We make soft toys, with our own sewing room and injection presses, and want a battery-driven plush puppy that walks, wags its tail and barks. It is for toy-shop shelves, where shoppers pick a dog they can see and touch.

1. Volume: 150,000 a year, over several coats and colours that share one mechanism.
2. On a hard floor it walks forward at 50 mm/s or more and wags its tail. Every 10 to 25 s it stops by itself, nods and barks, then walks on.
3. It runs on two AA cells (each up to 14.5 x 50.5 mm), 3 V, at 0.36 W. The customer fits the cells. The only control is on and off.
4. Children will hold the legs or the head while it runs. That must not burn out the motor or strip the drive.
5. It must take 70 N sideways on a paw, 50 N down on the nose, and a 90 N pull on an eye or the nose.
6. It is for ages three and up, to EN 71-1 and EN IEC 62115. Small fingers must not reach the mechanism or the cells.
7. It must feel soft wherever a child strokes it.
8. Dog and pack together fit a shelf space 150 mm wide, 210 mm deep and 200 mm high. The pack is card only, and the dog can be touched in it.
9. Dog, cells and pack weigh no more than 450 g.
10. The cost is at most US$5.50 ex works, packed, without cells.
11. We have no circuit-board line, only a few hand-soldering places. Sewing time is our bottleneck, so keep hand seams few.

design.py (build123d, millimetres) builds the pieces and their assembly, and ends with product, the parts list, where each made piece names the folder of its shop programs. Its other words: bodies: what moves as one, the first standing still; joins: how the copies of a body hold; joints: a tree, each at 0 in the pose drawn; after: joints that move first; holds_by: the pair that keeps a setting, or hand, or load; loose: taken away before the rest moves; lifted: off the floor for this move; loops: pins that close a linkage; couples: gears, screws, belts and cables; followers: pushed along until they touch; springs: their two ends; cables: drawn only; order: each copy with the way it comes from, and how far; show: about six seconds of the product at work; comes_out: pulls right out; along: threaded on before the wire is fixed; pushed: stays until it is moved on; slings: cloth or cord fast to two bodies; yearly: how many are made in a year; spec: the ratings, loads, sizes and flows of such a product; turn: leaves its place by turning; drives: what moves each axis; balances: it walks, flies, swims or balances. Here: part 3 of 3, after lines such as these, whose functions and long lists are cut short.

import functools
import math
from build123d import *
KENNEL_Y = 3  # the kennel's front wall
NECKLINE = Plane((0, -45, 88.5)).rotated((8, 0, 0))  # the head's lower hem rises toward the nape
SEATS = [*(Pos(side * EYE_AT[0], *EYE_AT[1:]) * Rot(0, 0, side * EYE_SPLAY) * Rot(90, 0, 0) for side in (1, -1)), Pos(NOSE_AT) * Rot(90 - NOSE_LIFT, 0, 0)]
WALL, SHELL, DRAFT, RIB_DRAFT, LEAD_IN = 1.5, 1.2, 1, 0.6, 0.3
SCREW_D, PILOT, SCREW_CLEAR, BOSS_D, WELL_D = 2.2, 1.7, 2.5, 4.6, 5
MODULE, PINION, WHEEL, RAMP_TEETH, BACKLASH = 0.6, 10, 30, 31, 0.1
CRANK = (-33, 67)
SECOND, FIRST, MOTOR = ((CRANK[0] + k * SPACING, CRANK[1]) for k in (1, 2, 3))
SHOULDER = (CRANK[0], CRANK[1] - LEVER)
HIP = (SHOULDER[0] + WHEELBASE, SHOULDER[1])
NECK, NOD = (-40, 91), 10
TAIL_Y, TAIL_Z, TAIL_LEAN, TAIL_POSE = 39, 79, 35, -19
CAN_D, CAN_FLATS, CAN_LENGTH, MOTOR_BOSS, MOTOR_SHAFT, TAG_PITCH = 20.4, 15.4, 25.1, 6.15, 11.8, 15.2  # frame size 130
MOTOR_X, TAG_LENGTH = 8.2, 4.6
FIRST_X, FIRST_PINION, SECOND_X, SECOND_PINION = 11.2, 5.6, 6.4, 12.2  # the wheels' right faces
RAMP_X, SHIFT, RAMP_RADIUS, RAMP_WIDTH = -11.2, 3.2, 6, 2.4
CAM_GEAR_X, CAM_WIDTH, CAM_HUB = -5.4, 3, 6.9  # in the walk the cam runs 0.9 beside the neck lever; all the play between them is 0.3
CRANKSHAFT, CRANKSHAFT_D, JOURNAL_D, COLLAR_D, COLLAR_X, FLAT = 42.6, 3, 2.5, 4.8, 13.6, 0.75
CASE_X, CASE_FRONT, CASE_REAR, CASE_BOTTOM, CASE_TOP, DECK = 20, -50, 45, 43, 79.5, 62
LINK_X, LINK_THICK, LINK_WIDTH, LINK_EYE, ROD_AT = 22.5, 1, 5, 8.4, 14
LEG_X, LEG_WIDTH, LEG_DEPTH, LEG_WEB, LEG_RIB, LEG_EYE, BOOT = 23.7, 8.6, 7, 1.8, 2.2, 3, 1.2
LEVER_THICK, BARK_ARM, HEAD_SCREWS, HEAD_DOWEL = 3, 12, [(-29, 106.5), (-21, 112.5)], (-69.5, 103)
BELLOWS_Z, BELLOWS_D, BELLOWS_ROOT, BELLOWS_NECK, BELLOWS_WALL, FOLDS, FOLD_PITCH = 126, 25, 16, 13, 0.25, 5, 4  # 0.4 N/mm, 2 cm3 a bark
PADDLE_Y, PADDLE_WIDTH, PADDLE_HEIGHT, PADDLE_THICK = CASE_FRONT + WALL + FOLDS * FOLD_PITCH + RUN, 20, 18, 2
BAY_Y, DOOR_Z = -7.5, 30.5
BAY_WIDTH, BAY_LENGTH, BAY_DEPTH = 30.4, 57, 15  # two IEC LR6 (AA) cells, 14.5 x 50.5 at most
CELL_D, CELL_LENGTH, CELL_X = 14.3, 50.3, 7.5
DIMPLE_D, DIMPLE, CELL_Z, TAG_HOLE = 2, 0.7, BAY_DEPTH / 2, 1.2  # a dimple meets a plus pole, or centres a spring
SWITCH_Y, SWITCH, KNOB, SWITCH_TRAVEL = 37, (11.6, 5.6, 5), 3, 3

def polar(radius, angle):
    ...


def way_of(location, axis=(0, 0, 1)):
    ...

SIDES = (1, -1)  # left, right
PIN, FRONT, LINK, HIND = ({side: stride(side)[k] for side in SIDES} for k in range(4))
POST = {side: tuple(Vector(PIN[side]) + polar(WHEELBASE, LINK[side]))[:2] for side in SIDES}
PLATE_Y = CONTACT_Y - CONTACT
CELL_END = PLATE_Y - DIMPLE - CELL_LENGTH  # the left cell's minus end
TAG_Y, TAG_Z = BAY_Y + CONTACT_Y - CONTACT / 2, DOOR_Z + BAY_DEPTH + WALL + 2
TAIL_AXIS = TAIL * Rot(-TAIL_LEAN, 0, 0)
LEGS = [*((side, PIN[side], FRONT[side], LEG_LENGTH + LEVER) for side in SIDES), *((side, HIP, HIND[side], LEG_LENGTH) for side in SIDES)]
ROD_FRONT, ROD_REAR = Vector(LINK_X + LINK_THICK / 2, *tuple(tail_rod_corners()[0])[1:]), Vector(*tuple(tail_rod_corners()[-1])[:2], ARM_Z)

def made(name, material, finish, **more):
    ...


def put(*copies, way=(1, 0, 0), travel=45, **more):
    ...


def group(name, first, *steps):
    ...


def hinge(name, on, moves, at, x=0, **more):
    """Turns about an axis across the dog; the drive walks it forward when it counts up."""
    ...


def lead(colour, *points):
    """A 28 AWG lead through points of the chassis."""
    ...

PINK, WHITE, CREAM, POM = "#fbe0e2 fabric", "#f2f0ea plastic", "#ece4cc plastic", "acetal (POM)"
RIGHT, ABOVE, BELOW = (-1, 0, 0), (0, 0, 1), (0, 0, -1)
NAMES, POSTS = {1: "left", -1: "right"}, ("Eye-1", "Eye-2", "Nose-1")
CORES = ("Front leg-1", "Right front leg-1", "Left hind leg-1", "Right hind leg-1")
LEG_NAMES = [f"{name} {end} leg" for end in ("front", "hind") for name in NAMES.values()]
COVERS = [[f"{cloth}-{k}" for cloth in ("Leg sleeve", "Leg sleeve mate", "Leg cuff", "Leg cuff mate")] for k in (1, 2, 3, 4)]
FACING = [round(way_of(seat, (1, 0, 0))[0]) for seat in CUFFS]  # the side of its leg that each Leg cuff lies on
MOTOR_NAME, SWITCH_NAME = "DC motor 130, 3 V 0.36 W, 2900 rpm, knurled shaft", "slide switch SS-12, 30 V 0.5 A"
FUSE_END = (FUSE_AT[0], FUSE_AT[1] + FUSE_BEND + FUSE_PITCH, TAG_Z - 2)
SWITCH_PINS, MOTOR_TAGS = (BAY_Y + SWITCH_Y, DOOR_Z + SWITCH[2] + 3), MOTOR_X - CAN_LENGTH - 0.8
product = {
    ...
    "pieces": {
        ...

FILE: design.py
        **made("Ramp gear", "PA6", CREAM), **made("Cam gear", "PA6", CREAM), **made("Clutch hub", POM, WHITE),
        **made("Crank", POM, WHITE), **made("Shaft cap", POM, WHITE), **made("Tail lever", "PA6", CREAM), **made("Neck lever", POM, WHITE),
        **made("Long gear pin", "stainless steel 304", "stainless steel"), **made("Tail tip", "ABS", WHITE),
        **made("Gear pin", "stainless steel 304", "stainless steel"), **made("Neck pin", "stainless steel 304", "stainless steel"),
        **made("Leg shaft", "stainless steel 304", "stainless steel"), **made("Crankshaft", "stainless steel 304", "stainless steel"),
        **made("Tail rod", "stainless steel 304", "stainless steel"), **made("Side link", "galvanised steel DX51D", "zinc steel"),
        **made("Front leg", "ABS", WHITE), **made("Right front leg", "ABS", WHITE), **made("Left hind leg", "ABS", WHITE), **made("Right hind leg", "ABS", WHITE),
        **made("Clutch spring", "spring steel", "steel"), **made("Bark spring", "spring steel", "steel"),
        **made("Tail core", "spring steel", "steel"), **made("Cell spring", "spring steel", "nickel"),
        **made("Bellows", "LDPE", WHITE, flexible=True), **made("Reed cap", "PP", WHITE),
        **made("Left head core", "ABS", WHITE), **made("Right head core", "ABS", WHITE),
        **made("Left shell", "ABS", "#2a2a2c plastic"), **made("Right shell", "ABS", "#2a2a2c plastic"),
        **made("Battery box", "ABS", WHITE), **made("Battery door", "ABS", WHITE),
        **made("Contact", "steel DC01", "nickel", set=True), **made("Bridge contact", "steel DC01", "nickel", set=True),
        **made("Left fur", "fabric", PINK), **made("Right fur", "fabric", PINK), **made("Belly fur", "fabric", PINK),
        **made("Door patch", "fabric", PINK), **made("Switch patch", "fabric", PINK),
        **made("Face fur", "fabric", PINK), **made("Topknot fur", "fabric", PINK), **made("Nape fur", "fabric", PINK), **made("Neck fur", "fabric", PINK),
        **made("Leg sleeve", "fabric", PINK), **made("Leg sleeve mate", "fabric", PINK), **made("Leg cuff", "fabric", PINK), **made("Leg cuff mate", "fabric", PINK),
        **made("Ear", "fabric", PINK), **made("Tail sleeve", "fabric", PINK), **made("Ear lining", "fabric", "#f0aab0 fabric"),
        **made("Bow", "fabric", "#50227e fabric"), **made("Bow knot", "fabric", "#50227e fabric"), **made("Care label", "fabric", "white fabric"),
        **made("Eye", "PC", "#26120a plastic"), **made("Nose", "ABS", "black plastic"), **made("Lock washer", "PA6", WHITE),
        **made("Kennel", "card", "#d49452 card"), **made("Tray", "card", "#8058ac card"), **made("Saddle", "card", "#7fae3c card"),
        "Motor can": {"bought": MOTOR_NAME, "finish": "zinc steel", "material": "steel", "grams": 12},
        "Motor rotor": {"bought": MOTOR_NAME, "finish": "steel", "material": "steel", "grams": 6},
        "Capacitor": {"bought": "ceramic disc capacitor 100 nF 50 V", "finish": "#d08030 plastic", "grams": 0.2},
        "Fuse": {"bought": "resettable fuse MF-R040 (PTC), holds 0.4 A, trips at 0.8 A, 60 V", "finish": "#d8b030 plastic", "grams": 0.3},
        "Switch case": {"bought": SWITCH_NAME, "finish": "zinc steel", "grams": 0.6},
        "Switch slider": {"bought": SWITCH_NAME, "finish": "black plastic", "grams": 0.1},
        "Reed": {"bought": "squeaker reed 6 x 12", "finish": "#d8b040 plastic", "material": "PS", "grams": 0.3},
        "Head filling": {"bought": "polyester fibre filling", "finish": "white felt", "material": "felt", "grams": 7},
        "Tail filling": {"bought": "polyester fibre filling", "finish": "white felt", "material": "felt", "grams": 0.4},
        "Rod keeper": {"bought": "push-on fastener for 1/16 in rod, 5 x 1.2", "finish": "zinc steel", "material": "steel", "grams": 0.05},
        "Cell": {"bought": "CELL AA", "grams": 23},  # sold separately
        "Long screw": {"bought": "TAPPING 2.2x9.5"},
        "Short screw": {"bought": "TAPPING 2.2x6.5"},
        "Pivot screw": {"bought": "washer-head tapping screw PWB 2.2x4.5, cross recess", "finish": "zinc steel", "material": "steel", "grams": 0.3,
                        "threads": [{"male": True, "d": SCREW_D, "pitch": -0.8, "from": [0, 0, 0], "to": [0, 0, -4.5]}]},
        "Door screw": {"bought": "ISO7045 M2.5x6"},
        "Screw retainer": {"bought": "nylon retaining washer for M2.5, 5 x 0.5", "finish": WHITE, "material": "PA6", "grams": 0.01,
                           "threads": [{"male": False, "d": 2.5, "pitch": 0.45, "from": [0, 0, 0], "to": [0, 0, 0.5]}]},  # its lips grip the thread
        "Door insert": {"bought": "INSERT M2.5x4"},
    },
    "bodies": {
        "chassis": ["Right gearbox-1"],
        "rotor": ["Motor rotor-1", "Motor pinion-1"],
        "first gear": ["First gear-1"],
        "second gear": ["Second gear-1", "Long gear pin-1", "Slip wheel-1"],  # the pawls hold the wheel, short of an overload
        "ramp gear": ["Ramp gear-1"],
        "cam gear": ["Cam gear-1"],
        "crank": ["Crankshaft-1", "Clutch hub-1", "Crank-1", "Crank-2", "Pivot screw-1", "Pivot screw-2"],
        **{name: [CORES[k], *COVERS[k], *([f"Pivot screw-{k + 1}"] if "hind" in name else [])] for k, name in enumerate(LEG_NAMES)},
        "left link": ["Side link-1"],
        "right link": ["Side link-2"],
        "tail rod": ["Tail rod-1", "Rod keeper-1"],
        "tail": ["Tail lever-1", "Tail core-1", "Tail tip-1", "Tail filling-1", "Tail sleeve-1", "Tail sleeve-2"],
        "head": ["Neck lever-1", "Neck pin-1", "Left head core-1", "Right head core-1", "Long screw-5", "Long screw-6", "Head filling-1",
                 "Face fur-1", "Topknot fur-1", "Nape fur-1", "Neck fur-1", "Eye-1", "Eye-2", "Nose-1", "Lock washer-1", "Lock washer-2", "Lock washer-3",
                 "Ear lining-1", "Ear lining-2", "Ear-1", "Ear-2"],
        "switch": ["Switch slider-1"],
        "kennel": ["Kennel-1"],
        "tray": ["Tray-1", "Saddle-1"],
    },
    "joins": [
        ["Motor pinion-1", "Motor rotor-1", "press"], ["Capacitor-1", "Motor can-1", "solder"], ["Fuse-1", "Contact-1", "solder"],
        *[[hub, "Crankshaft-1", "press"] for hub in ("Clutch hub-1", "Crank-1", "Crank-2")],
        *[[f"Shaft cap-{k + 1}", f"Leg shaft-{k // 2 + 1}", "press"] for k in range(4)],
        ["Second gear-1", "Long gear pin-1", "press"], ["Neck pin-1", "Neck lever-1", "press"], ["Rod keeper-1", "Tail rod-1", "press"],
        ["Tail core-1", "Tail lever-1", "press"], ["Tail tip-1", "Tail core-1", "press"], ["Reed cap-1", "Bellows-1", "snap"], ["Reed-1", "Reed cap-1", "snap"],
        *[[plate, "Battery box-1", "stake"] for plate in ("Contact-1", "Contact-2", "Bridge contact-1")],
        ["Door insert-1", "Battery box-1", "press"],  # knurled, and set with heat
        ["Switch case-1", "Battery box-1", "glue"],  # hot melt, against the finger's push
        ["Cell spring-1", "Bridge contact-1", "solder"], ["Cell spring-2", "Contact-2", "solder"],
        # The skin is one closed bag: sewn all round, with slack at neck, legs and tail, and glued to shells, head core, boots and tail tip
        *[[f"{cloth} fur-1", f"{side} shell-1", "glue"] for side in ("Left", "Right") for cloth in (side, "Belly")], ["Left fur-1", "Right fur-1", "sew"],
        *[[cloth, f"{side} fur-1", "sew"] for side in ("Left", "Right") for cloth in ("Belly fur-1", "Neck fur-1")], ["Care label-1", "Belly fur-1", "sew"],
        ["Door patch-1", "Battery door-1", "glue"], ["Switch patch-1", "Battery box-1", "glue"],
        *[join for core, (sleeve, sleeve_mate, cuff, cuff_mate), facing in zip(CORES, COVERS, FACING) for join in (
            [sleeve, core, "glue"], [sleeve_mate, core, "glue"], [sleeve, sleeve_mate, "sew"], [cuff, cuff_mate, "sew"],
            *([half, paw, "sew"] for half, paw in zip((cuff, cuff_mate), (sleeve, sleeve_mate)[::facing])), [cuff, "Belly fur-1", "sew"], [cuff_mate, "Belly fur-1", "sew"])],
        *[[cover[2 if side * facing > 0 else 3], f"{NAMES[side].title()} fur-1", "sew"] for (side, *_), cover, facing in zip(LEGS, COVERS, FACING)],
        ["Tail sleeve-1", "Left fur-1", "sew"], ["Tail sleeve-2", "Right fur-1", "sew"], ["Tail sleeve-1", "Tail sleeve-2", "sew"],
        *[[f"Tail sleeve-{k}", "Tail tip-1", "glue"] for k in (1, 2)],
        *[join for cloth in ("Face fur-1", "Nape fur-1") for join in (
            [cloth, "Left head core-1", "glue"], [cloth, "Right head core-1", "glue"], [cloth, "Neck fur-1", "sew"], [cloth, "Topknot fur-1", "sew"])],
        ["Face fur-1", "Nape fur-1", "sew"],
        *[[f"Lock washer-{k}", stem, "snap"] for k, stem in enumerate(POSTS, 1)],
        *[["Face fur-1", stem, "press"] for stem in POSTS],  # the cloth is tight on the post, and pinched under the washer
        *[[f"Ear lining-{k}", cloth, "sew"] for k in (1, 2) for cloth in (f"Ear-{k}", "Face fur-1")],
        ["Bow-1", "Left fur-1", "sew"], ["Bow knot-1", "Bow-1", "sew"], ["Saddle-1", "Tray-1", "glue"],
    ],
    "joints": [
        {"name": "drive", "type": "turn-slide", "on": "chassis", "moves": "cam gear", "at": [CAM_GEAR_X, *CRANK], "axis": [-1, 0, 0], "range": [-SHIFT, 0],
         "after": {"kennel off": 135, "tray off": 50}},
        hinge("ramp gear", "chassis", "ramp gear", CRANK, RAMP_X),
        hinge("second gear", "chassis", "second gear", SECOND, SECOND_X),
        hinge("first gear", "chassis", "first gear", FIRST, FIRST_X),
        hinge("rotor", "chassis", "rotor", MOTOR, MOTOR_X),
        hinge("crank", "chassis", "crank", CRANK),
        *[joint for side, name in NAMES.items() for joint in (
            hinge(f"{name} hip", "chassis", f"{name} hind leg", HIP, side * (LEG_X + LEG_EYE / 2)),
            hinge(f"{name} link", f"{name} hind leg", f"{name} link", POST[side], side * (LINK_X + LINK_THICK / 2)),
            hinge(f"{name} shoulder", f"{name} link", f"{name} front leg", PIN[side], side * (LEG_X + LEG_EYE / 2)))],
        {"name": "tail rod", "type": "ball", "on": "left link", "moves": "tail rod", "at": list(ROD_FRONT), "axis": [1, 0, 0]},
        {"name": "tail", "type": "hinge", "on": "chassis", "moves": "tail", "at": [0, TAIL_Y, DECK], "axis": [0, 0, 1]},
        hinge("neck", "chassis", "head", NECK, range=[0, NOD]),
        {"name": "switch", "type": "slide", "on": "chassis", "moves": "switch", "at": [0, BAY_Y + SWITCH_Y, DOOR_Z], "axis": [1, 0, 0],
         "range": [0, SWITCH_TRAVEL], "holds_by": ["Switch slider-1", "Switch case-1"]},
        {"name": "kennel off", "type": "slide", "on": "chassis", "moves": "kennel", "at": [0, KENNEL_Y, 0], "axis": [0, 0, 1], "range": [0, 135], "loose": True},
        {"name": "tray off", "type": "slide", "on": "chassis", "moves": "tray", "at": [0, 0, 0], "axis": [0, 0, -1], "range": [0, 50], "after": {"kennel off": 135}, "comes_out": True, "lifted": True, "holds_by": "hand"},
    ],
    "loops": [
        *[loop for side, name in NAMES.items() for loop in (
            {"between": [f"{name} front leg", "chassis"], "at": [side * (LEG_X + LEG_EYE / 2), *SHOULDER], "axis": [1, 0, 0], "type": "slot",
             "along": [0, *polar(1, FRONT[side] - 90)]},
            {"between": [f"{name} link", "crank"], "at": [side * (LINK_X + LINK_THICK / 2), *PIN[side]], "axis": [1, 0, 0]})],
        {"between": ["tail rod", "tail"], "at": list(ROD_REAR), "axis": [0, 0, 1], "type": "ball"},
    ],
    "couples": [
        {"follows": "second gear", "drive": "drive.turn", "ratio": -WHEEL / PINION, "between": ["Second gear-1", "Cam gear-1"]},
        {"follows": "ramp gear", "drive": "second gear", "ratio": -PINION / RAMP_TEETH, "between": ["Ramp gear-1", "Second gear-1"]},
        {"follows": "first gear", "drive": "second gear", "ratio": -WHEEL / PINION, "between": ["First gear-1", "Slip wheel-1"]},
        {"follows": "rotor", "drive": "first gear", "ratio": -WHEEL / PINION, "between": ["Motor pinion-1", "First gear-1"]},
    ],
    "followers": [
        {"joint": "drive.slide", "between": ["Cam gear-1", "Ramp gear-1"], "toward": 1},
        {"joint": "crank", "between": ["Clutch hub-1", "Cam gear-1"], "pushed": True},
        {"joint": "neck", "between": ["Neck lever-1", "Cam gear-1"], "toward": -1},
    ],
    "slings": [["Neck fur-1", "chassis", "head"], *[[f"Tail sleeve-{k}", "chassis", "tail"] for k in (1, 2)],
               *[[cuff, "chassis", name] for name, cover in zip(LEG_NAMES, COVERS) for cuff in cover[2:]]],
    "springs": [
        {"copy": "Clutch spring-1", "from": ["cam gear", [CAM_GEAR_X + CAM_HUB, *CRANK]], "to": ["crank", [COLLAR_X, *CRANK]]},
        {"copy": "Bark spring-1", "from": ["chassis", [0, NECK[0] + BARK_ARM, CASE_TOP]], "to": ["head", [0, NECK[0] + BARK_ARM, NECK[1]]]},
        *[{"copy": f"Cell spring-{k}", "from": ["chassis", [side * CELL_X, BAY_Y - side * PLATE_Y, DOOR_Z + CELL_Z]],
           "to": ["chassis", [side * CELL_X, BAY_Y + side * CELL_END, DOOR_Z + CELL_Z]]} for k, side in enumerate(SIDES, 1)],
        {"copy": "Bellows-1", "from": ["chassis", [0, CASE_FRONT + WALL, BELLOWS_Z]], "to": ["head", [0, PADDLE_Y, BELLOWS_Z]]},
    ],
    # The motor's maker gives 0.59 mN m at 2900 rpm and 3.5 mN m stalled; through 27:1 at 70 % to the cam gear, which walks and barks in turn.
    # The peak is what the slip clutch passes. Gears, cam and bearings are greased before the gearbox is shut
    "drives": [{"joint": "drive.turn", "by": ["Motor can-1", "Motor rotor-1"], "rated": 0.011, "peak": 0.03, "speed": 644}],
    "balances": True,  # it walks; it also stands without power, to a slope of about 16 degrees
    # One rail: two AA cells in series by the bridge contact, 3 V, 0.12 A running, 0.3 A while the clutch slips and 0.45 A at the start.
    # Plus contact, resettable fuse (against a short only), red lead, slide switch (the only stop), red lead,
    # motor with 100 nF across it, black lead, minus contact. No board, no sensor.
    "cables": [
        lead("red", FUSE_END, (5.2, FUSE_END[1], 46), (3.2, SWITCH_PINS[0], 42.5), (3, *SWITCH_PINS)),
        lead("red", (0, *SWITCH_PINS), (-1, SWITCH_PINS[0] - 2, 45), (-3, 22.5, 51.5), (-8, 18.5, 57), (-14, 15, 65), (MOTOR_TAGS, MOTOR[0] + 8.5, 69),
             (MOTOR_TAGS, MOTOR[0] + 4.5, 72), (MOTOR_TAGS, MOTOR[0] + 1, MOTOR[1] + TAG_PITCH / 2)),
        lead("black", (-CELL_X, TAG_Y, TAG_Z), (-11, 19.5, 54), (-15.5, 17, 59), (MOTOR_TAGS, MOTOR[0] + 11.5, 63), (MOTOR_TAGS, MOTOR[0] + 8, 64.5),
             (MOTOR_TAGS, MOTOR[0] + 4.5, 62.3), (MOTOR_TAGS, MOTOR[0] + 1, MOTOR[1] - TAG_PITCH / 2)),
    ],
    "order": [
        group("bridge", ["Bridge contact-1"], put("Cell spring-1", way=(0, 1, 0), travel=10)),
        group("minus contact", ["Contact-2"], put("Cell spring-2", way=(0, -1, 0), travel=10)),
        group("battery box", ["Battery box-1"], put("Door insert-1", "Contact-1", way=BELOW, travel=25), put("@bridge", way=BELOW, travel=25),
              put("@minus contact", way=BELOW, travel=25), put("Switch case-1", "Switch slider-1", way=ABOVE, travel=25),
              put("Fuse-1", way=ABOVE, travel=20)),
        group("motor", ["Motor can-1", "Motor rotor-1"], put("Motor pinion-1", travel=12)),
        group("hub", ["Clutch hub-1"], put("Ramp gear-1", travel=15)),
        group("crankshaft", ["Crankshaft-1"], put("Clutch spring-1", way=RIGHT), put("Cam gear-1", way=RIGHT), put("@hub", way=RIGHT, travel=20)),
        group("slip clutch", ["Second gear-1"], put("Long gear pin-1", travel=40), put("Slip wheel-1", travel=20)),
        group("neck lever", ["Neck lever-1"], put("Neck pin-1", travel=25)),
        group("bellows", ["Reed cap-1"], put("Reed-1", way=(0, -1, 0), travel=15), put("Bellows-1", way=(0, 1, 0), travel=15)),
        *[group(name, [core], *(put(cloth, way=(way, 0, 0), travel=20) for cloth, way in zip(cover, (1, -1, facing, -facing))))
          for name, core, cover, facing in zip(LEG_NAMES, CORES, COVERS, FACING)],
        *[group(f"{name} haunch", [f"@{name} hind leg"], put(f"Side link-{k}", way=(-side, 0, 0), travel=10), put(f"Pivot screw-{k + 2}", way=(-side, 0, 0), travel=10))
          for k, (side, name) in enumerate(NAMES.items(), 1)],
        group("tail", ["Tail core-1"], put("Tail filling-1", way=way_of(TAIL_AXIS), travel=35), put("Tail tip-1", way=way_of(TAIL_AXIS), travel=15),
              *(put(f"Tail sleeve-{k}", way=way_of(TAIL_AXIS, (side, 0, 0)), travel=20) for k, side in enumerate(SIDES, 1))),
        group("face", ["Face fur-1"], *[step for k, stem in enumerate(POSTS) for step in (
            put(stem, way=way_of(SEATS[k]), travel=15), put(f"Lock washer-{k + 1}", way=way_of(SEATS[k], BELOW), travel=15))],
              put("Topknot fur-1", way=list(NECKLINE.z_dir), travel=15)),
        *[group(f"{name} ear", [f"Ear-{k}"], put(f"Ear lining-{k}", way=(-side, 0, 0), travel=15)) for k, (side, name) in enumerate(NAMES.items(), 1)],
        group("bow", ["Bow-1"], put("Bow knot-1", way=(0, -1, 0), travel=10)),
        group("battery door", ["Battery door-1"], put("Door patch-1", way=BELOW, travel=10)),
        group("tray", ["Tray-1"], put("Saddle-1", way=ABOVE)),
        {"put": ["Right gearbox-1"]},
        put("Gear pin-1"), put("@crankshaft"), put("@neck lever"), put("@motor"), put("@slip clutch"), put("First gear-1"),
        put("@bellows"), put("Tail lever-1"), put("@battery box"), put("Left gearbox-1"), put(*(f"Long screw-{k}" for k in (1, 2, 3, 4))),
        put("Bark spring-1", way=(0, 1, 0), travel=20), put("Capacitor-1", way=RIGHT, travel=10),
        put("Crank-1", travel=15), put("Crank-2", way=RIGHT, travel=15), put("Leg shaft-1", "Leg shaft-2", travel=75),
        {"put": ["Tail rod-1"], "path": [[0, 0, -4.3], [30, 0, 0]]}, put("Rod keeper-1", way=ABOVE, travel=10),
        put("Belly fur-1", way=BELOW, travel=35), put("Care label-1", way=BELOW, travel=10), put("Switch patch-1", way=BELOW, travel=10),
        *[step for k, (side, name) in enumerate(NAMES.items(), 1) for step in (
            put(f"@{name} haunch", way=(side, 0, 0), travel=35), put(f"@{name} front leg", way=(side, 0, 0), travel=35),
            put(f"Pivot screw-{k}", f"Shaft cap-{k}", f"Shaft cap-{k + 2}", way=(side, 0, 0), travel=20))],
        put("Left shell-1"), put(*(f"Short screw-{k}" for k in (1, 2, 3))), put("Right shell-1", way=RIGHT), put(*(f"Short screw-{k}" for k in (4, 5, 6)), way=RIGHT),
        put("Left fur-1", travel=55), put("Right fur-1", way=RIGHT, travel=55), put("@tail", way=way_of(TAIL_AXIS), travel=30), put("@bow", way=(0, -1, 0), travel=15),
        {"put": ["Neck fur-1"], "path": [[0, 0, 10], [0, 3, 0], [0, 0, 45]]},
        put("Right head core-1", way=RIGHT), put("Left head core-1"), put("Long screw-5", "Long screw-6"),
        put("Head filling-1", way=ABOVE, travel=60), put("@face", way=list(-NECKLINE.y_dir), travel=50), put("Nape fur-1", way=list(NECKLINE.y_dir), travel=50),
        put("@left ear", travel=20), put("@right ear", way=RIGHT, travel=20),
        put("Cell-1", "Cell-2", "Screw retainer-1", way=BELOW, travel=50),
        {"put": ["@battery door"], "turn": {"at": [0, BAY_Y + BAY_LENGTH / 2 + WALL, DOOR_Z], "axis": [1, 0, 0], "angle": 12}, "path": [[0, -4, -0.8], [0, 0, -35]]},
        put("Door screw-1", way=BELOW, travel=35),
        put("@tray", way=BELOW, travel=55), put("Kennel-1", way=ABOVE, travel=140),
    ],
    "show": [
        {"move": {"kennel off": 135}, "seconds": 0.6},
        {"move": {"tray off": 50, "switch": SWITCH_TRAVEL}, "seconds": 0.5},
        {"move": {"drive.turn": 3000}, "seconds": 5, "steady": True},
    ],
    "spec": {"grams": 330, "volts": 3, "watts": 0.36},  # an estimate: 240 g for the dog with its cells, and 90 g for the pack
}
